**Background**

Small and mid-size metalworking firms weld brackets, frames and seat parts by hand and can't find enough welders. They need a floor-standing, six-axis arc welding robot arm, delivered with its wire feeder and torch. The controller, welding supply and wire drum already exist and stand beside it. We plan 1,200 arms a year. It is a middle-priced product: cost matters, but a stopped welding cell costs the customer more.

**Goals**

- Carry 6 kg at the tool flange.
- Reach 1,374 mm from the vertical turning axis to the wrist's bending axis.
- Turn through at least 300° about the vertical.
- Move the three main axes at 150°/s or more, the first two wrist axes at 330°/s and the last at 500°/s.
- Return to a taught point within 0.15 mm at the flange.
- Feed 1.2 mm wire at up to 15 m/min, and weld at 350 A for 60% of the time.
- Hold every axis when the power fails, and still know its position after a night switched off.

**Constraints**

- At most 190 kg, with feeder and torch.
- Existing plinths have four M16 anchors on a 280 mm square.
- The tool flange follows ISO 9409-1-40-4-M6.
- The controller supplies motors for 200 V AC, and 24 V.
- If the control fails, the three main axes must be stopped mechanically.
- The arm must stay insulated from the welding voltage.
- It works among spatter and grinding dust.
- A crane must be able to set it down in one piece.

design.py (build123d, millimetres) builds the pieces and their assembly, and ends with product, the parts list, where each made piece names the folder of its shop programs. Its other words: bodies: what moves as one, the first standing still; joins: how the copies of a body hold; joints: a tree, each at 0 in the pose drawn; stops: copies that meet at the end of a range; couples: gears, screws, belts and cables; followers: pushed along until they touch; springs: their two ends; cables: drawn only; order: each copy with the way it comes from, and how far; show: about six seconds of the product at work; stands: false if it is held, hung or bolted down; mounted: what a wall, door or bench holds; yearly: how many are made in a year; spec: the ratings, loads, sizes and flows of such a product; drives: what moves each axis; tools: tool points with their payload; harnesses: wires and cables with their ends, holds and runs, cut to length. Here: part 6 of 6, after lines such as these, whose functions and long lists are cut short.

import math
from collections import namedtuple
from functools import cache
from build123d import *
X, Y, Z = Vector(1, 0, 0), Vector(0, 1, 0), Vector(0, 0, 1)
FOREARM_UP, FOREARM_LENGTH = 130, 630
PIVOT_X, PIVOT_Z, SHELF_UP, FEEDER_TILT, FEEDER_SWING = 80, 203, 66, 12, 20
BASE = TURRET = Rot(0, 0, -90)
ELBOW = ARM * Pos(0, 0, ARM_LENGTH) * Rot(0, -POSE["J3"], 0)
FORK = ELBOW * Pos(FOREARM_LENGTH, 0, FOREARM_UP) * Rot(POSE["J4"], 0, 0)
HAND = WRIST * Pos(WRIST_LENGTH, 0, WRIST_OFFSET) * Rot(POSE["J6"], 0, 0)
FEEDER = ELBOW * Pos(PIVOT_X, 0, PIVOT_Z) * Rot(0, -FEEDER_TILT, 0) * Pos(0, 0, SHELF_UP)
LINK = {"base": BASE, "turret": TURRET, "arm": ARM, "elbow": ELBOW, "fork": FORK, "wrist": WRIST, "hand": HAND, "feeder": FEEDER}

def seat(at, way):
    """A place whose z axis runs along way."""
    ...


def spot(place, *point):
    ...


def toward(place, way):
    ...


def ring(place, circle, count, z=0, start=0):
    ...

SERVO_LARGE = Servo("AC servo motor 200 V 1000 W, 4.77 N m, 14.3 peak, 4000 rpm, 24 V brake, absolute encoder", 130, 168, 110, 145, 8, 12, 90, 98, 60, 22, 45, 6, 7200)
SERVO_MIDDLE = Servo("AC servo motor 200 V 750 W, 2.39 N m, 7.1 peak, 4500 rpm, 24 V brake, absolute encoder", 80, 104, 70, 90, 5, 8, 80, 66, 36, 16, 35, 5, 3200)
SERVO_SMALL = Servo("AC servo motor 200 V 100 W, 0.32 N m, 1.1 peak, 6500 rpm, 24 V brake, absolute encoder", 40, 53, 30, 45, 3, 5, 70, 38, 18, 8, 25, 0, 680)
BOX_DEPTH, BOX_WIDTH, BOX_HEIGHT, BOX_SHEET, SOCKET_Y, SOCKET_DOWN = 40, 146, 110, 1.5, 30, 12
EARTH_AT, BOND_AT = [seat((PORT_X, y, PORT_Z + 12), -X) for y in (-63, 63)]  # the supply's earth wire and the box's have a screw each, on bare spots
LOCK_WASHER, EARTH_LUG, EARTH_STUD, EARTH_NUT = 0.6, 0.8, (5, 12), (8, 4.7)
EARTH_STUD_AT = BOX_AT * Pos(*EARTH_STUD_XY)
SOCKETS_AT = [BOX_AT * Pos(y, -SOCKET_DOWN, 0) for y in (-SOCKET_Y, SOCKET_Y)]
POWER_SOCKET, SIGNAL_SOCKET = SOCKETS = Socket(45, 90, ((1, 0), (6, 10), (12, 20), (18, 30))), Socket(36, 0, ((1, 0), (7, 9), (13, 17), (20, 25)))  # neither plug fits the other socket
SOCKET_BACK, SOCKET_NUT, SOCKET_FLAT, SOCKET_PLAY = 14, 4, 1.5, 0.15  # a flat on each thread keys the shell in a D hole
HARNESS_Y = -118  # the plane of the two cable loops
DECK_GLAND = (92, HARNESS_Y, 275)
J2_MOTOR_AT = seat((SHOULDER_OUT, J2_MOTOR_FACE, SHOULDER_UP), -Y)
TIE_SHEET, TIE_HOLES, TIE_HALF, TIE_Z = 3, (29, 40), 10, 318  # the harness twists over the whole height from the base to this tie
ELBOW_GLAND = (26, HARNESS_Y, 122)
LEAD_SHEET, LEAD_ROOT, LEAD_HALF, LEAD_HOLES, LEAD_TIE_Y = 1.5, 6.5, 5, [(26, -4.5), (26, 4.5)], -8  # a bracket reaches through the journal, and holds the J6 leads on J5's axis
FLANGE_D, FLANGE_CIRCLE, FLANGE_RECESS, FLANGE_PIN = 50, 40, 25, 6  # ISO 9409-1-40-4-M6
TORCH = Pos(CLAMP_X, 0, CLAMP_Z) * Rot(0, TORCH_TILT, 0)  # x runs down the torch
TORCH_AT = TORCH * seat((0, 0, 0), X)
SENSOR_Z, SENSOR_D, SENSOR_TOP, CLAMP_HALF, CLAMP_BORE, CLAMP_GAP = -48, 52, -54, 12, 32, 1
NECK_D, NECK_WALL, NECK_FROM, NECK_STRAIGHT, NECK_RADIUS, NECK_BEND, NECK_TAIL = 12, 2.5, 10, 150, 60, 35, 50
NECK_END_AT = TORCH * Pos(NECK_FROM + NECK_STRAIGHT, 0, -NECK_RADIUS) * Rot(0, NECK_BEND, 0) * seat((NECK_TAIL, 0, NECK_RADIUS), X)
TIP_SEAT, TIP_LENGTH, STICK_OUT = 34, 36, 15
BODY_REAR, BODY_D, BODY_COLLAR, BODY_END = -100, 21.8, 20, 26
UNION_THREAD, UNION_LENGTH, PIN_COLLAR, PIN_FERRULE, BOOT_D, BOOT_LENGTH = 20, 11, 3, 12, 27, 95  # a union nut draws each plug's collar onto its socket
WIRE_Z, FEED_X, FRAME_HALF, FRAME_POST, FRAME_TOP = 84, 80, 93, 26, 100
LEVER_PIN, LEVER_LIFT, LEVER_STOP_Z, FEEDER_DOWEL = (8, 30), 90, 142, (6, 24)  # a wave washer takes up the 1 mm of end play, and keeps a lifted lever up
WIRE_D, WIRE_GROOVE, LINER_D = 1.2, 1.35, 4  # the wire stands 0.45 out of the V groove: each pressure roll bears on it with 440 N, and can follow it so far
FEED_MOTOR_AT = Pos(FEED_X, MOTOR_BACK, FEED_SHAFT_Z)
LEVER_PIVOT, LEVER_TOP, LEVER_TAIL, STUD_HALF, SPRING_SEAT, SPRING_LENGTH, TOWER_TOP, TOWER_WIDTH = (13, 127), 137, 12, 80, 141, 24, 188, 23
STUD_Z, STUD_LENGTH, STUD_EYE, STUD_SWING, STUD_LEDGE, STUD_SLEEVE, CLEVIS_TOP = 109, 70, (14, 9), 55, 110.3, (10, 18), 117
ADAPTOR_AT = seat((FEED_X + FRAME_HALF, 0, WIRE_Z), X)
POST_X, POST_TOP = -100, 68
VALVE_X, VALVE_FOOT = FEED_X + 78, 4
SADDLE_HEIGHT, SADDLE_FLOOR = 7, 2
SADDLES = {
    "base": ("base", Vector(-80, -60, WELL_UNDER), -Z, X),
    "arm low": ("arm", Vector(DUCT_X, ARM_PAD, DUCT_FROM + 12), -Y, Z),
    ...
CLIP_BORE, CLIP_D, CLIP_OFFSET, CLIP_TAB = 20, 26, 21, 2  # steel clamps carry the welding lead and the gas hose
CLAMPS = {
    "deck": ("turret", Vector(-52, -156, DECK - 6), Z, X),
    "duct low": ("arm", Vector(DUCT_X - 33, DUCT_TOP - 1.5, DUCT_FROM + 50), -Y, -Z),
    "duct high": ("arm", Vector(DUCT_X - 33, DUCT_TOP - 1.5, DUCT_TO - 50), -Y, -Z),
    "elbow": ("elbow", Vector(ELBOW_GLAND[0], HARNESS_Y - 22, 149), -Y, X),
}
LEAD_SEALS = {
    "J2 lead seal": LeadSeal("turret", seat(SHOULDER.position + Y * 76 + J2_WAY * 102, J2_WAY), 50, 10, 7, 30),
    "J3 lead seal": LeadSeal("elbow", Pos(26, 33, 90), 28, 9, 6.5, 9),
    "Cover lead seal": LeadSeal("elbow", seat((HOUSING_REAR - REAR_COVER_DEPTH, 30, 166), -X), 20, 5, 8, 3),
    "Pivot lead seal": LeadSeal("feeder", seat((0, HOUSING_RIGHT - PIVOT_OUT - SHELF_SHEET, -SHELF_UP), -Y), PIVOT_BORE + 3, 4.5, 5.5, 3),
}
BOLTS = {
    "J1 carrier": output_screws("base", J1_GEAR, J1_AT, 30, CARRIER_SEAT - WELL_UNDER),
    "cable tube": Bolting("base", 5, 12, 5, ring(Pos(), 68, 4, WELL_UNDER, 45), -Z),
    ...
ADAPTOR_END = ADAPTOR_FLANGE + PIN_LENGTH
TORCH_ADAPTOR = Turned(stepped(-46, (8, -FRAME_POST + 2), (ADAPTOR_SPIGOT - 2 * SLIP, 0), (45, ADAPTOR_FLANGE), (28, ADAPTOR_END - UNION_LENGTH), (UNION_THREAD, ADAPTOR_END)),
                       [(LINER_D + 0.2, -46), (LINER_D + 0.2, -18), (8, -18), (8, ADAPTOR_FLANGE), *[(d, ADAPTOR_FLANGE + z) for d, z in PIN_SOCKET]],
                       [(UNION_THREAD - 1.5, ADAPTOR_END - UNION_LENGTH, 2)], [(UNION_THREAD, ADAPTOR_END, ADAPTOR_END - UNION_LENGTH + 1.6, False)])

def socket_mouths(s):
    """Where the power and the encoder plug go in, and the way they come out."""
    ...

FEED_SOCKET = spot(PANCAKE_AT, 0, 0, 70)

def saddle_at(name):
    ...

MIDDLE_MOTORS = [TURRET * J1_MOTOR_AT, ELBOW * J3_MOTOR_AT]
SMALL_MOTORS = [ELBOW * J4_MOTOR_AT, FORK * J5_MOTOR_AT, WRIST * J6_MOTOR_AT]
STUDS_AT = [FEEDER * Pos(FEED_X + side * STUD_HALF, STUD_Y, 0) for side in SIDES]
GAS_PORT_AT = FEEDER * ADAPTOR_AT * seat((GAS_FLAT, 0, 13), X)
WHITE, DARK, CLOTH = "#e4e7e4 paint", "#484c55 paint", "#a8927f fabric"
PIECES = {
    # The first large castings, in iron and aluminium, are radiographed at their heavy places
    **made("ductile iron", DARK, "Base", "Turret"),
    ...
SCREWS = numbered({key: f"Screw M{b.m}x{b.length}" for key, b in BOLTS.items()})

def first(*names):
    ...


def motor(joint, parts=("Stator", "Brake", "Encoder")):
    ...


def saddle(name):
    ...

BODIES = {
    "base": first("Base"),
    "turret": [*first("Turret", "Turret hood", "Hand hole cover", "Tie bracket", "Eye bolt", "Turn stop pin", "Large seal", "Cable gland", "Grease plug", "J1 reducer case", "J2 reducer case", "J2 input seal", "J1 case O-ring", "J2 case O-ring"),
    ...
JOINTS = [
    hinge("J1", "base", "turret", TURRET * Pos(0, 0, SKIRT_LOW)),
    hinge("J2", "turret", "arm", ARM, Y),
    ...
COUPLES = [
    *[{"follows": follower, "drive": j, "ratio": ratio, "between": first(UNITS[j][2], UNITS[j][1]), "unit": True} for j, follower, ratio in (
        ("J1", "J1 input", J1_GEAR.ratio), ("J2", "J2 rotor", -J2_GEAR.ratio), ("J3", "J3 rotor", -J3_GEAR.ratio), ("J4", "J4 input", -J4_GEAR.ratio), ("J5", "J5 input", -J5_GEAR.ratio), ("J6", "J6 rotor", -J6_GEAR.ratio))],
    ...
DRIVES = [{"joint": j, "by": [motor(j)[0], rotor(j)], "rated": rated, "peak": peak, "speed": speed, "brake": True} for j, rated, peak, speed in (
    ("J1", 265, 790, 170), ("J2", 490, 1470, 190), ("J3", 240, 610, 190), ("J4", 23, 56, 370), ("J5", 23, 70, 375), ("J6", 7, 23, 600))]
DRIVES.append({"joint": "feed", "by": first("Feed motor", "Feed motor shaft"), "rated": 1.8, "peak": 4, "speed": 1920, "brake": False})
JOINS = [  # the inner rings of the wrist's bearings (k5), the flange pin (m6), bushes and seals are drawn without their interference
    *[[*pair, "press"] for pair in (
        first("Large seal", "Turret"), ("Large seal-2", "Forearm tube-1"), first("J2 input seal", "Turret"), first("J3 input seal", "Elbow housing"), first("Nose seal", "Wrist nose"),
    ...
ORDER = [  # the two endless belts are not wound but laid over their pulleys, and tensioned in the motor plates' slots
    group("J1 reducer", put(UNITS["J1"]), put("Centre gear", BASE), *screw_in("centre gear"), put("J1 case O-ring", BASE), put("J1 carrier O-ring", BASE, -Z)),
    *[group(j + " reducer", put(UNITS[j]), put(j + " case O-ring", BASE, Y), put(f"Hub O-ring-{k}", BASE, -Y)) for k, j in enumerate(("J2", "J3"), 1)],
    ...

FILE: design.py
# ---------------------------------------------------------------- wiring
# The controller and the welding supply stand in cabinets of their own; the arm's wiring ends at the two sockets in its base.
#   Motors    200 V three-phase from six servo amplifiers, power socket, U V W PE to each motor: J1 and J3 4.1 A (12 peak), J2 5.7 A (17), J4 to J6 1.1 A (3.9)
#   Earth     power socket, to a screw of its own in the base; from a second screw there to the stud of the connector box, long enough for the box to hang off
#   Brakes    24 V from six relay outputs, power socket, a pair to each motor: 0.3 to 0.8 A; they close without current
#   Encoders  5 V and a serial line from each amplifier, signal socket, a screened cable of two pairs to each, its screen on a contact of its own in every plug and earthed at the amplifier: 0.1 A; 3.6 V from the battery board, looped through all six
#   Feeder    24 V 3.5 A from the feed drive, its encoder on 5 V, through the hollow pivot; the gas valve on a 24 V 0.2 A output, by a grey cable round the elbow; all from the signal socket
#   Torch     the shock sensor's break contact on a 24 V safety input: signal socket, a second grey cable, then along the torch cable
#   Arc       350 A at 60% duty and shielding gas from the welding supply, outside the arm, to the torch adaptor and on through the torch cable; the work returns the current
#             Wire, feeder frame and torch are at welding voltage, under 80 V; insulating plate and sheet, inlet post, torch sleeve, neck lining, neck sleeve and nozzle bush keep it off arm, neck jacket and nozzle,
#             and motor insulator, pilot insulator, pinion sleeve and screw bushes off feed motor and valve
#   The stop buttons on pendant and cabinet, the gate switch and the shock sensor open the amplifiers' contactors and drop the brakes.
def point(link, *at):
    return list(spot(LINK[link], *at))


def way(link, *points):
    return [point(link, *at) for at in points]


def covered(cover, *via):
    return {"via": list(via), "cover": cover}


def hold(link, at, along, **how):
    return {**how, "at": point(link, *at), "along": list(toward(LINK[link], along))}


def on_saddle(name, bundle, off_centre=0):
    link, foot, up, along = SADDLES[name]
    return hold(link, foot + along * off_centre + up * (SADDLE_HEIGHT + bundle / 2), along, tie=saddle(name))


def in_seal(name):
    s = LEAD_SEALS[name]
    return hold(s.link, spot(s.at, 0, 0, 1 - s.length / 2), toward(s.at, Z), by=name + "-1", after=name + "-1")


def in_clamp(name):
    return {"by": saddle(name), "at": list(spot(saddle_at(name), 0, CLIP_OFFSET, CLIP_D / 2)), "along": list(toward(saddle_at(name), X))}


def end_on(copy, by, place, at, out, row=None, **more):
    return {"on": copy, "by": by, "at": list(spot(place, *at)), "out": list(toward(place, out)), **({"row": list(toward(place, row))} if row else {}), **more}


def panel_end(k, copy):
    place = BASE * SOCKETS_AT[k]
    cups = [p for count, circle in SOCKETS[k].contacts for p in ring(place, circle, count, SOCKET_BACK)]
    return end_on(copy, "solder", place, (0, 0, SOCKET_BACK), Z, pins={str(n): list(p) for n, p in enumerate(cups, 1)}, keyed="by shell size, insert and key")


SERVOS = {"J1": (SERVO_MIDDLE, MIDDLE_MOTORS[0]), "J2": (SERVO_LARGE, TURRET * J2_MOTOR_AT), "J3": (SERVO_MIDDLE, MIDDLE_MOTORS[1]), **{j: (SERVO_SMALL, at) for j, at in zip(("J4", "J5", "J6"), SMALL_MOTORS)}}
LEADS = {SERVO_LARGE: ("AWG18", 5.7, "AWG22", 0.8), SERVO_MIDDLE: ("AWG20", 4.1, "AWG22", 0.4), SERVO_SMALL: ("AWG24", 1.1, "AWG26", 0.3)}  # wire and amps of motor and brake
ANGLED = {"J4": {"exit": list(toward(ELBOW, Z))}, "J5": {"exit": list(toward(FORK, -X))}}
ENCODER_CABLE = {"kind": "2x2x0.08 twisted-pair screened robot cable", "d": 3.5}
ENCODER_CORES = (("5V", "red"), ("0V", "black"), ("SD+", "blue"), ("SD-", "white"), ("FG", "screen"))
VALVE_CORES = (("valve+", "red", 0.2), ("valve-", "black", 0.2), ("shock+", "brown", 0.01), ("shock-", "blue", 0.01))

WRIST_PLUGS = {"plug": ("Micro-Fit 2x6", "elbow", (26, 9, 122)), "signal plug": ("Micro-Fit 2x7", "elbow", (26, -5, 126))}  # behind the rear cover: the wrist's leads part here, so that the roll belt comes off over them
VALVE_PLUG = {"valve plug": ("Micro-Fit 2x2", "elbow", (36, 30, 166))}
TWIST_PLUGS = {"twist plug": ("Micro-Fit 2x3", "fork", (-114, -64, 11)), "twist signal plug": ("Micro-Fit 2x4", "fork", (-114, -64, -11))}  # under the right cover: the J6 leads part here, and come off with the nose


def motor_ends(j, **more):
    """Power and encoder have a plug each: sealed M12 (630 V) on the large motors, Micro-Fit (600 V) inside the castings."""
    servo, place = SERVOS[j]
    mouths, out = socket_mouths(servo)
    plugs = ("Micro-Fit 2x3", "Micro-Fit 2x4") if servo is SERVO_SMALL else ("M12 power 6", "M12 8")
    return {name: end_on(motor(j)[2], by, place, at, out, Y, **ANGLED.get(j, {}), **more) for name, by, at in zip((j, j + " encoder"), plugs, mouths)}


def encoder_pins(j):
    return j + " encoder", 1


def battery_pins(j):
    end, pin = encoder_pins(j)
    return end, pin + 5


def wires_between(start, end, cores):
    """start and end: an end and its first pin."""
    return [[net, f"{start[0]}.{start[1] + n}", f"{end[0]}.{end[1] + n}", wire, load] for n, (net, wire, load) in enumerate(cores)]


def motor_wires(j, start, end, kind="PTFE"):
    size, amps, brake_size, brake = LEADS[SERVOS[j][0]]
    phases = [(f"{j} {net}", f"{size} {kind} {colour}", amps) for net, colour in zip("UVW", ("red", "white", "black"))]
    return wires_between(start, end, phases + [("PE", f"{size} {kind} green-yellow", 0)] + [(f"{j} brake{pole}", f"{brake_size} {kind} yellow", brake) for pole in "+-"])


def encoder_cable(j, start, end):
    return {**ENCODER_CABLE, "from": start[0], "to": end[0], "cores": [[f"{j} {net}", str(start[1] + n), str(end[1] + n), colour, 0.1] for n, (net, colour) in enumerate(ENCODER_CORES)]}


def battery_wires(*stops, kind="PTFE"):
    return [wire for start, end in zip(stops, stops[1:]) for wire in wires_between(start, end, [("BAT+", f"AWG26 {kind} orange", 0.001), ("BAT-", f"AWG26 {kind} brown", 0.001)])]


def parting(plugs, out, other, **more):
    return {name: {"by": by, "body": link, "at": point(link, *at), "out": list(toward(LINK[link], out)), "row": list(toward(LINK[link], Z)), "mates": f"{other}.{name}", **more} for name, (by, link, at) in plugs.items()}


PLUG_PINS, PLUG_BATTERY = {"J5": (("plug", 1), ("signal plug", 1)), "J6": (("plug", 7), ("signal plug", 6))}, ("signal plug", 11)  # motor, encoder


def wrist_harness():
    far = {"J5": (("J5", 1), encoder_pins("J5")), "J6": [(name, 1) for name in TWIST_PLUGS]}
    return {
        "name": "Wrist", "after": "@feeder",
        "ends": {**parting(WRIST_PLUGS, X, "Arm"), **motor_ends("J5"), **parting(TWIST_PLUGS, -X, "Twist", keyed="by grey housings; those of J5 are black")},
        "holds": {"J4 tie": hold("elbow", (70, 0, FOREARM_UP + 1), X, tie="Roll motor plate-1"), "wrist": hold("fork", (-160, -14, 0), Vector(0.6, -0.8, 0))},
        "runs": [["plug", 41, "J4 tie"], ["signal plug", 38, "J4 tie"],
                 ["J4 tie", 410, *way("elbow", (120, 0, FOREARM_UP)), *way("fork", (-185, 0, 0)), "wrist"],
                 ["wrist", 60, "J5"], ["wrist", 60, "J5 encoder"], *[["wrist", 72, name] for name in TWIST_PLUGS]],
        "wires": [wire for j, (power, _) in PLUG_PINS.items() for wire in motor_wires(j, power, far[j][0])] + battery_wires(PLUG_BATTERY, battery_pins("J5"), ("twist signal plug", 6)),
        "cables": [encoder_cable(j, signal, far[j][1]) for j, (_, signal) in PLUG_PINS.items()],
    }


def twist_harness():
    """The J6 leads are plugged on the bench, drawn out through the journal as the nose goes on, and tied to the lead bracket before it is pushed in.
    They are loose, greased, fine-stranded cores, laid straight at the middle of J5's travel: 120 degrees each way on the 55 mm along its axis. The screen goes on as a drain wire."""
    power, signal = TWIST_PLUGS
    cores = [(f"J6 {net}", "AWG26 PTFE flex " + colour.replace("screen", "grey"), 0.1) for net, colour in ENCODER_CORES]
    return {
        "name": "Twist", "after": "@nose",
        "ends": {**parting(TWIST_PLUGS, X, "Wrist"), **motor_ends("J6", after="Nose seal-1")},
        "holds": {"fork": on_saddle("fork", 4, -6), "J5 tie": hold("wrist", (LEAD_ROOT - 2 * LEAD_SHEET - 2.1, LEAD_TIE_Y, 0), Y, tie="Lead bracket-1", after="Lead bracket-1")},
        "runs": [[power, 34, "fork"], [signal, 34, "fork"], ["fork", 120, *way("fork", (-25, -66, 0), (-4, -54, 0), (0, -35, 0)), "J5 tie"],
                 ["J5 tie", 85, *way("wrist", (-6, 3, 4), (-10, -4, 18), (2, -14, 26)), "J6"], ["J5 tie", 85, *way("wrist", (-6, 3, 4), (-10, -8, 14), (4, -17, 22)), "J6 encoder"]],
        "wires": motor_wires("J6", (power, 1), ("J6", 1), "PTFE flex") + wires_between((signal, 1), encoder_pins("J6"), cores) + battery_wires((signal, 6), battery_pins("J6"), kind="PTFE flex"),
    }


def bond_harness():
    return {"name": "Bond", "after": "@feeder", "wires": [["PE", "base.1", "box.1", "AWG16 PTFE green-yellow", 0]],
            "ends": {"base": end_on("Earth lock washer-2", "ring M5", BASE, spot(BOND_AT, 0, 0, LOCK_WASHER), -Y, -X),
                     "box": end_on("Earth lock washer-3", "ring M5", BASE, spot(EARTH_STUD_AT, 0, 0, BOX_SHEET + LOCK_WASHER), -Z, X)},
            "runs": [["base", 160, *way("base", (-205, 40, 86), (-180, 42, 74), (-190, 47, 46), (-228, 56, 48)), "box"]]}


def valve_harness():
    """Two grey cables, for the gas valve and the shock sensor: out of the rear cover, along the elbow's left edge and across its front to the feeder."""
    cores = [[net, str(n), str(n), colour, load] for n, (net, colour, load) in enumerate(VALVE_CORES, 1)]
    return {
        "name": "Valve", "after": "Rear cover-1",
        "ends": {**parting(VALVE_PLUG, -X, "Arm", after="Arm cover-1"), "valve": end_on("Gas valve-1", "Micro-Fit 2x2", FEEDER, (VALVE_X, -58, 76), -Z, X)},
        "holds": {"cover": in_seal("Cover lead seal"), **{name: {**on_saddle(name, 8.5), "after": saddle(name)} for name in ("ear", "edge", "front", "leg")}},
        "runs": [["valve plug", 52, "cover", 125, *way("elbow", (-60, 34, 164), (-66, 60, 182)), "ear", 134, "edge", 205, *way("elbow", (150, 56, 190), (166, 0, 194)), "front",
                  160, *way("elbow", (156, -125, 176), (140, -150, 182), (126, -140, 208)), "leg", 195, *way("feeder", (70, -120, 14), (140, -80, 28)), "valve"]],
        "cables": [{"kind": "2x0.25 robot cable grey", "d": 4.2, "from": "valve plug", "to": "valve", "cores": pair} for pair in (cores[:2], cores[2:])],
    }


def arm_harness():
    ends = {"power": panel_end(0, "Panel socket-1"), "signal": panel_end(1, "Signal socket-1"), "battery": {"board": "Battery board-1", "ref": "J1"}, **parting(WRIST_PLUGS, -X, "Wrist"), **parting(VALVE_PLUG, X, "Valve"),
            "earth": end_on("Earth lock washer-1", "ring M5", BASE, spot(EARTH_AT, 0, 0, LOCK_WASHER), Y, -X),
            "feed": end_on("Feed motor-1", "Micro-Fit 2x4", FEEDER * FEED_MOTOR_AT, FEED_SOCKET, -Y, X)}
    wires, cables = [["PE", "power.37", "earth.1", "AWG16 PTFE green-yellow", 0]], []
    for k, j in enumerate(SERVOS):
        power, signal = PLUG_PINS.get(j, ((j, 1), encoder_pins(j)))
        ends.update({} if j in PLUG_PINS else motor_ends(j))
        wires += motor_wires(j, ("power", 6 * k + 1), power)
        cables.append(encoder_cable(j, ("signal", 5 * k + 1), signal))
    wires += battery_wires(("battery", 1), *[battery_pins(j) for j in SERVOS if j not in PLUG_PINS], PLUG_BATTERY)
    cables.append({**ENCODER_CABLE, "from": "signal", "to": "feed", "cores": [["feed " + net, str(31 + n), str(3 + n), colour, 0.1] for n, (net, colour) in enumerate((("5V", "red"), ("0V", "black"), ("A", "blue"), ("B", "white"), ("FG", "screen")))]})
    wires += [["feed" + pole, f"signal.{35 + n}", f"feed.{n}", "AWG20 PTFE " + colour, 3.5] for n, pole, colour in ((1, "+", "red"), (2, "-", "black"))]
    wires += [[net, f"signal.{37 + n}", f"valve plug.{n}", "AWG26 PTFE " + colour, load] for n, (net, colour, load) in enumerate(VALVE_CORES, 1)]
    holds = {
        "box": hold("base", (-160, 0, 70), X), "base": on_saddle("base", 14.5), "J1 tie": hold("turret", (0, 0, TIE_Z), Z, tie="Tie bracket-1"),
        "neck": hold("turret", (44, 50, 330), Z), "J1 fork": hold("turret", (-56, 4, 240), X), "J2 fork": in_seal("J2 lead seal"), "J3 way": in_seal("J3 lead seal"),
        "deck": hold("turret", Vector(DECK_GLAND) + Z * 12, Z, by="Cable gland-1", after="Cable gland-1"), **{name: on_saddle(name, 12.5) for name in ("arm low", "arm middle", "arm high")},
        "entry": hold("elbow", Vector(ELBOW_GLAND) - Z * 12, Z, by="Cable gland-2", after="Cable gland-2"), "elbow": hold("elbow", (26, -36, 174), Y), "J3 fork": hold("elbow", (-46, 48, 36), Vector(-0.3, 0.3, -0.9).normalized()),
        "feeder": on_saddle("feeder", 6),
    }
    runs = [
        ["power", 95, "box"], ["signal", 95, "box"], ["battery", 90, "box"], ["box", 130, *way("base", (-205, -36, 96), (-175, -34, 90)), "earth"],
        covered("ties", "box", 215, *way("base", (-122, 8, 48), (-108, -22, 18), (-128, -56, 38), (-116, -62, 72)), "base"),  # service loop: the box comes 100 mm off for the cell
        ["base", 400, *way("base", (-40, -58, 60), (-12, -36, 26), (0, -4, 50), (0, 0, 120)), "J1 tie"],  # loose, greased cores, so that each twists by itself
        ["J1 tie", 110, *way("turret", (6, 7, 346), (26, 30, 358)), "neck"],
        ["neck", 190, *way("turret", (36, 50, 275), (-5, 32, 244)), "J1 fork"], ["J1 fork", 66, "J1"], ["J1 fork", 50, "J1 encoder"],
        covered("tape", "J1 tie", 160, *way("turret", (4, 14, 356), (32, 62, 390)), "J2 fork"), covered("sleeve", "J2 fork", 76, "J2"), covered("sleeve", "J2 fork", 90, "J2 encoder"),
        covered("tape", "neck", 310, *way("turret", (62, 44, 285), (108, -20, 245), (112, -70, 205), (96, -112, 220)), "deck"),
        covered("sleeve", "deck", 375, *way("turret", (120, HARNESS_Y, 365)), *way("arm", (-12, HARNESS_Y, 45)), "arm low"),
        covered("sleeve", "arm low", 99, "arm middle", 99, "arm high"),
        covered("sleeve", "arm high", 321, *way("arm", (-40, HARNESS_Y, 520)), "entry"),
        ["entry", 135, *way("elbow", (26, -108, 160), (26, -80, 174)), "elbow"],
        ["elbow", 105, *way("elbow", (16, -16, 178), (-6, -34, 176)), "J4"], ["elbow", 125, *way("elbow", (16, -16, 178), (-6, -34, 176)), "J4 encoder"],
        covered("tape", "elbow", 130, *way("elbow", (26, 10, 160), (26, 31, 125)), "J3 way", 105, *way("elbow", (18, 39, 62), (-10, 46, 53)), "J3 fork"), covered("grey sleeve", "J3 fork", 70, "J3"), covered("grey sleeve", "J3 fork", 58, "J3 encoder"),
        ["elbow", 150, *way("elbow", (20, 6, 170), (-2, 24, 154), (-10, 18, 132)), "plug"], ["elbow", 132, *way("elbow", (20, -4, 170), (-2, 6, 154), (-10, 0, 132)), "signal plug"],
        covered("sleeve", "elbow", 270, *way("elbow", (45, -5, 188), (76, -22, PIVOT_Z), (PIVOT_X, -70, PIVOT_Z)), *way("feeder", (0, -120, -SHELF_UP), (18, -145, -62)), "feeder"),
        covered("sleeve", "feeder", 140, *way("feeder", (45, -135, 40), (68, -128, 74)), "feed"),
        ["elbow", 100, *way("elbow", (46, -8, 170), (62, 16, 166)), "valve plug"],
    ]
    return {"name": "Arm", "after": "@feeder", "ends": ends, "holds": holds, "runs": runs, "wires": wires, "cables": cables}

def welding_harness():
    """Current and gas, tied along the outside, in a wide loop behind the elbow; the hall's spring balancer, which lifts the loop, is no part of the robot."""
    loop = way("turret", (170, -150, 870), (110, -130, 915), (60, -100, 880), (40, -58, 775), (20, -4, 675), (0, 89, 600), (0, 190, 614), (0, 291, 722), (0, 344, 889), (0, 378, 1047), (0, 375, 1135),
               (0, 320, 1168), (0, 202, 1150), (40, 66, 1106), (120, -50, 1107), (230, -135, 1130), (350, -155, 1120))
    return {
        "name": "Welding",
        # The arm's leads end behind the turret. The welding supply's own, 1.5 m of them slack for J1, are coupled on there (EN 60974-12 plug, hose coupler)
        "ends": {"supply": {"by": "open", "body": "turret", "at": point("turret", -215, -148, 200), "out": list(toward(TURRET, Z))},
                 "lug": end_on(SCREWS["current lug"][0], "ring M8", FEEDER, BOLTS["current lug"].points[0], -Z, -Y, mm2=70),  # DIN 46234 8-70
                 "gas": end_on("Gas valve-1", "fitting", FEEDER, (VALVE_X - 20, -52, 135), -X)},
        "holds": {"shelf": on_saddle("shelf", 8), **{name: in_clamp(name) for name in CLAMPS}},
        "runs": [covered("ties", "supply", 215, *way("turret", (-130, -138, 292), (-195, -145, 265)), "deck"),
                 covered("ties", "deck", 560, *way("turret", (90, -170, 325), (150, -175, 420)), "duct low"),
                 covered("ties", "duct low", 121, "duct high"), covered("ties", "duct high", 2420, *loop, "elbow"),
                 ["elbow", 400, *way("feeder", (70, -140, -105), (140, -85, -95), (190, -45, -20)), "lug"],
                 ["elbow", 300, *way("feeder", (-10, -160, -80), (-8, -135, 5), (-35, -60, 28)), "shelf"],
                 ["shelf", 510, *way("feeder", (-150, -42, 70), (-160, -58, 178), (-87, -60, 190), (53, -58, 162)), "gas"]],
        "wires": [["ARC+", "supply.1", "lug.1", "70 mm2 flex silicone black", 270]],  # hangs in free air
        "cables": [{**GAS_HOSE, "from": "supply", "to": "gas"}],
    }


def gas_harness():
    return {"name": "Gas", "ends": {"valve": end_on("Gas valve-1", "fitting", FEEDER, (VALVE_X, -68, 95), -Y), "adaptor": end_on("Hose fitting-1", "fitting", GAS_PORT_AT, (0, 0, 17), Z)},
            "runs": [["valve", 315, *way("feeder", (165, -108, 122), (175, -102, 185), (177, -60, 218), (184, -10, 185)), "adaptor"]], "cables": [{**GAS_HOSE, "from": "valve", "to": "adaptor"}]}


def sensor_harnesses():
    """The shock sensor's loop: from the terminal box to the control pair of the torch cable, and from its other end to the sensor."""
    pair = lambda start, end: [[net, f"{start}.{n}", f"{end}.{n}", "AWG22 silicone " + colour, 0.01] for n, net, colour in ((1, "shock+", "brown"), (2, "shock-", "blue"))]
    return [{"name": "Sensor at feeder", "wires": pair("box", "cable"), "runs": [covered("brown sleeve", "box", 270, *way("feeder", (260, -45, 58)), "cable")],
             "ends": {"box": end_on("Gas valve-1", "Micro-Fit 2x1", FEEDER, (VALVE_X + 15, -56, 88), X, Y), "cable": end_on("Feeder spatter sleeve-1", "lead", FEEDER * ADAPTOR_AT, (-26, 0, 262), -Z)}},
            {"name": "Sensor at torch", "wires": pair("cable", "sensor"), "runs": [covered("brown sleeve", "cable", 160, list(spot(HAND * TORCH, -85, 36, -46)), "sensor")],
             "ends": {"cable": end_on("Torch spatter sleeve-1", "lead", HAND * TORCH, (-156, 0, -40), X), "sensor": end_on("Shock sensor-1", "lead", HAND * TORCH, (SENSOR_TOP + 6, SENSOR_D / 2, SENSOR_Z), Y)}}]


GAS_HOSE = {"kind": "PU hose 8x5 grey", "d": 8}
TORCH_LOOP = way("turret", (1022, -45, 945), (1020, -118, 948), (975, -208, 942), (915, -240, 916), (888, -195, 903), (900, -115, 877), (925, -15, 832), (962, 70, 797))
HARNESSES = [arm_harness(), wrist_harness(), twist_harness(), bond_harness(), valve_harness(), welding_harness(), gas_harness(), *sensor_harnesses()]


def mouth(link, place, z, sense=1):
    return [link, list(spot(place, 0, 0, z)), list(toward(place, Z * sense))]


# The welding wire and the two Bowden hoses that it is pushed through. The torch cable, in its cloth, also carries current, gas and a control pair round the liner;
# like any outside torch cable it would wind round the wrist before J4 and J6 reach their ends, so weld programs use part of their travel.
# Both hoses hang free between their ends, and the conduit's far end belongs to the wire drum: their points ride on the nearest link
# The liner runs in one piece from the adaptor's nose, where its jacket seals the gas, to the contact tip; only its two ends are drawn
WIRE_INLET = FEEDER * seat((POST_X - 95, 0, WIRE_Z), -X)
CABLES = [
    {"d": 20, "finish": "black rubber", "through": [mouth("feeder", FEEDER * ADAPTOR_AT, z) for z in (ADAPTOR_END + PIN_FERRULE, 284)]},
    {"d": 44, "finish": CLOTH, "through": [mouth("feeder", FEEDER * ADAPTOR_AT, 284), *[["fork", p] for p in TORCH_LOOP[1:-1]], mouth("hand", HAND * TORCH_AT, -262)]},
    {"d": 20, "finish": "black rubber", "through": [mouth("hand", HAND * TORCH_AT, z) for z in (-262, BODY_REAR - PIN_FERRULE)]},
    {"d": LINER_D, "finish": "bright steel", "through": [mouth("feeder", FEEDER * ADAPTOR_AT, z) for z in (TORCH_ADAPTOR.inside[0][1], ADAPTOR_END)]},
    {"d": LINER_D, "finish": "bright steel", "through": [mouth("hand", HAND * TORCH_AT, z) for z in (BODY_REAR, NECK_FROM + NECK_STRAIGHT)] + [mouth("hand", HAND * NECK_END_AT, z) for z in (-NECK_TAIL, TIP_SEAT - 8)]},
    {"d": WIRE_D, "finish": "copper", "through": [mouth("feeder", FEEDER * seat((0, 0, WIRE_Z), X), x) for x in (POST_X, FEED_X + FRAME_HALF)]},
    {"d": WIRE_D, "finish": "copper", "through": [mouth("hand", HAND * NECK_END_AT, TIP_SEAT + z) for z in (0, TIP_LENGTH + STICK_OUT)]},
    {"d": 10, "finish": "#3a4650 plastic", "through": [mouth("feeder", WIRE_INLET, 0), ["feeder", point("turret", 345, 45, 1322)], ["elbow", point("turret", 240, 150, 1255)], ["arm", point("turret", 150, 255, 1034)],
                                                       *[["turret", p] for p in way("turret", (85, 258, 886), (10, 215, 716), (-80, 140, 540), (-210, 30, 300), (-380, -80, 70), (-570, -150, 6))]]},
]

product = {
    "name": "Six-axis arc welding robot, 6 kg, 1374 mm",
    "yearly": 1200,
    "pieces": PIECES,
    "bodies": BODIES,
    "joins": JOINS,
    "joints": JOINTS,
    "couples": COUPLES,
    "stops": [*[{"joint": "feeder swing", "at": end, "between": first("Feeder bracket", "Swing stop pad")} for end in (0, FEEDER_SWING)],
              *[{"joint": f"stud {k}", "at": STUD_SWING, "between": [f"Stud sleeve-{k}", "Feeder frame-1"]} for k in (1, 2)],
              *[{"joint": f"lever {k}", "at": LEVER_LIFT, "between": [f"Pressure lever-{k}", "Lever stop pin-1"]} for k in (1, 2)]],
    "followers": [{"joint": f"cup {k}", "between": [f"Spring cup-{k}", f"Pressure lever-{k}"], "toward": -1} for k in (1, 2)],
    "springs": [{"copy": f"Pressure spring-{k}", "from": [f"cup {k}", list(spot(place, 0, 0, SPRING_SEAT))], "to": [f"stud {k}", list(spot(place, 0, 0, SPRING_SEAT + SPRING_LENGTH))]} for k, place in enumerate(STUDS_AT, 1)],
    "drives": DRIVES,
    "tools": [{"on": "Tool flange-1", "at": list(HAND.position), "payload_kg": 6}],
    "harnesses": HARNESSES,
    "cables": CABLES,
    "order": ORDER,
    "show": [
        {"move": {"J1": -40, "J2": -20, "J3": 30, "J4": -74, "J5": 25, "J6": 112, "feeder swing": 10}, "seconds": 1.2},
        {"move": {"J1": -25, "J2": 20, "J3": 18, "J4": -55, "J5": 5, "J6": 70, "feeder swing": 0}, "seconds": 1},
        {"move": {"J1": 25, "J2": 20, "J3": 18, "J4": -95, "J5": 5, "J6": 150, "feed": 1440}, "seconds": 2.4, "steady": True},
        {"move": {"J1": 35, "J2": -25, "J3": 45, "J4": -120, "J5": -95, "J6": 112, "feeder swing": 15}, "seconds": 1.2},
        {"move": {"J1": 0, "J2": 0, "J3": 0, "J4": 0, "J5": 0, "J6": 0, "feeder swing": 0}, "seconds": 1.2},
    ],
    "stands": False,
    "mounted": ["Base-1"],
    "spec": {
        "grams": 171000,  # 161 kg, and an estimated 10 kg of feeder, holder and torch
        "volts": 200,
        "mates": [["Tool flange-1", f"PCD {FLANGE_CIRCLE}"]],
        "loads": [{"on": "Torch clamp-1", "newtons": 180, "way": [0, 0, -1], "at": list(spot(HAND * TORCH, 0, 0, SENSOR_Z))}],  # strength: 6 kg at 3 g
        "flows": [{"of": "shielding gas", "bar": 0.1, "in": list(spot(HAND * TORCH_AT, 0, 0, -95)), "out": list(spot(HAND * NECK_END_AT, 6, 0, 68)), "bore": 2}],
    },
}
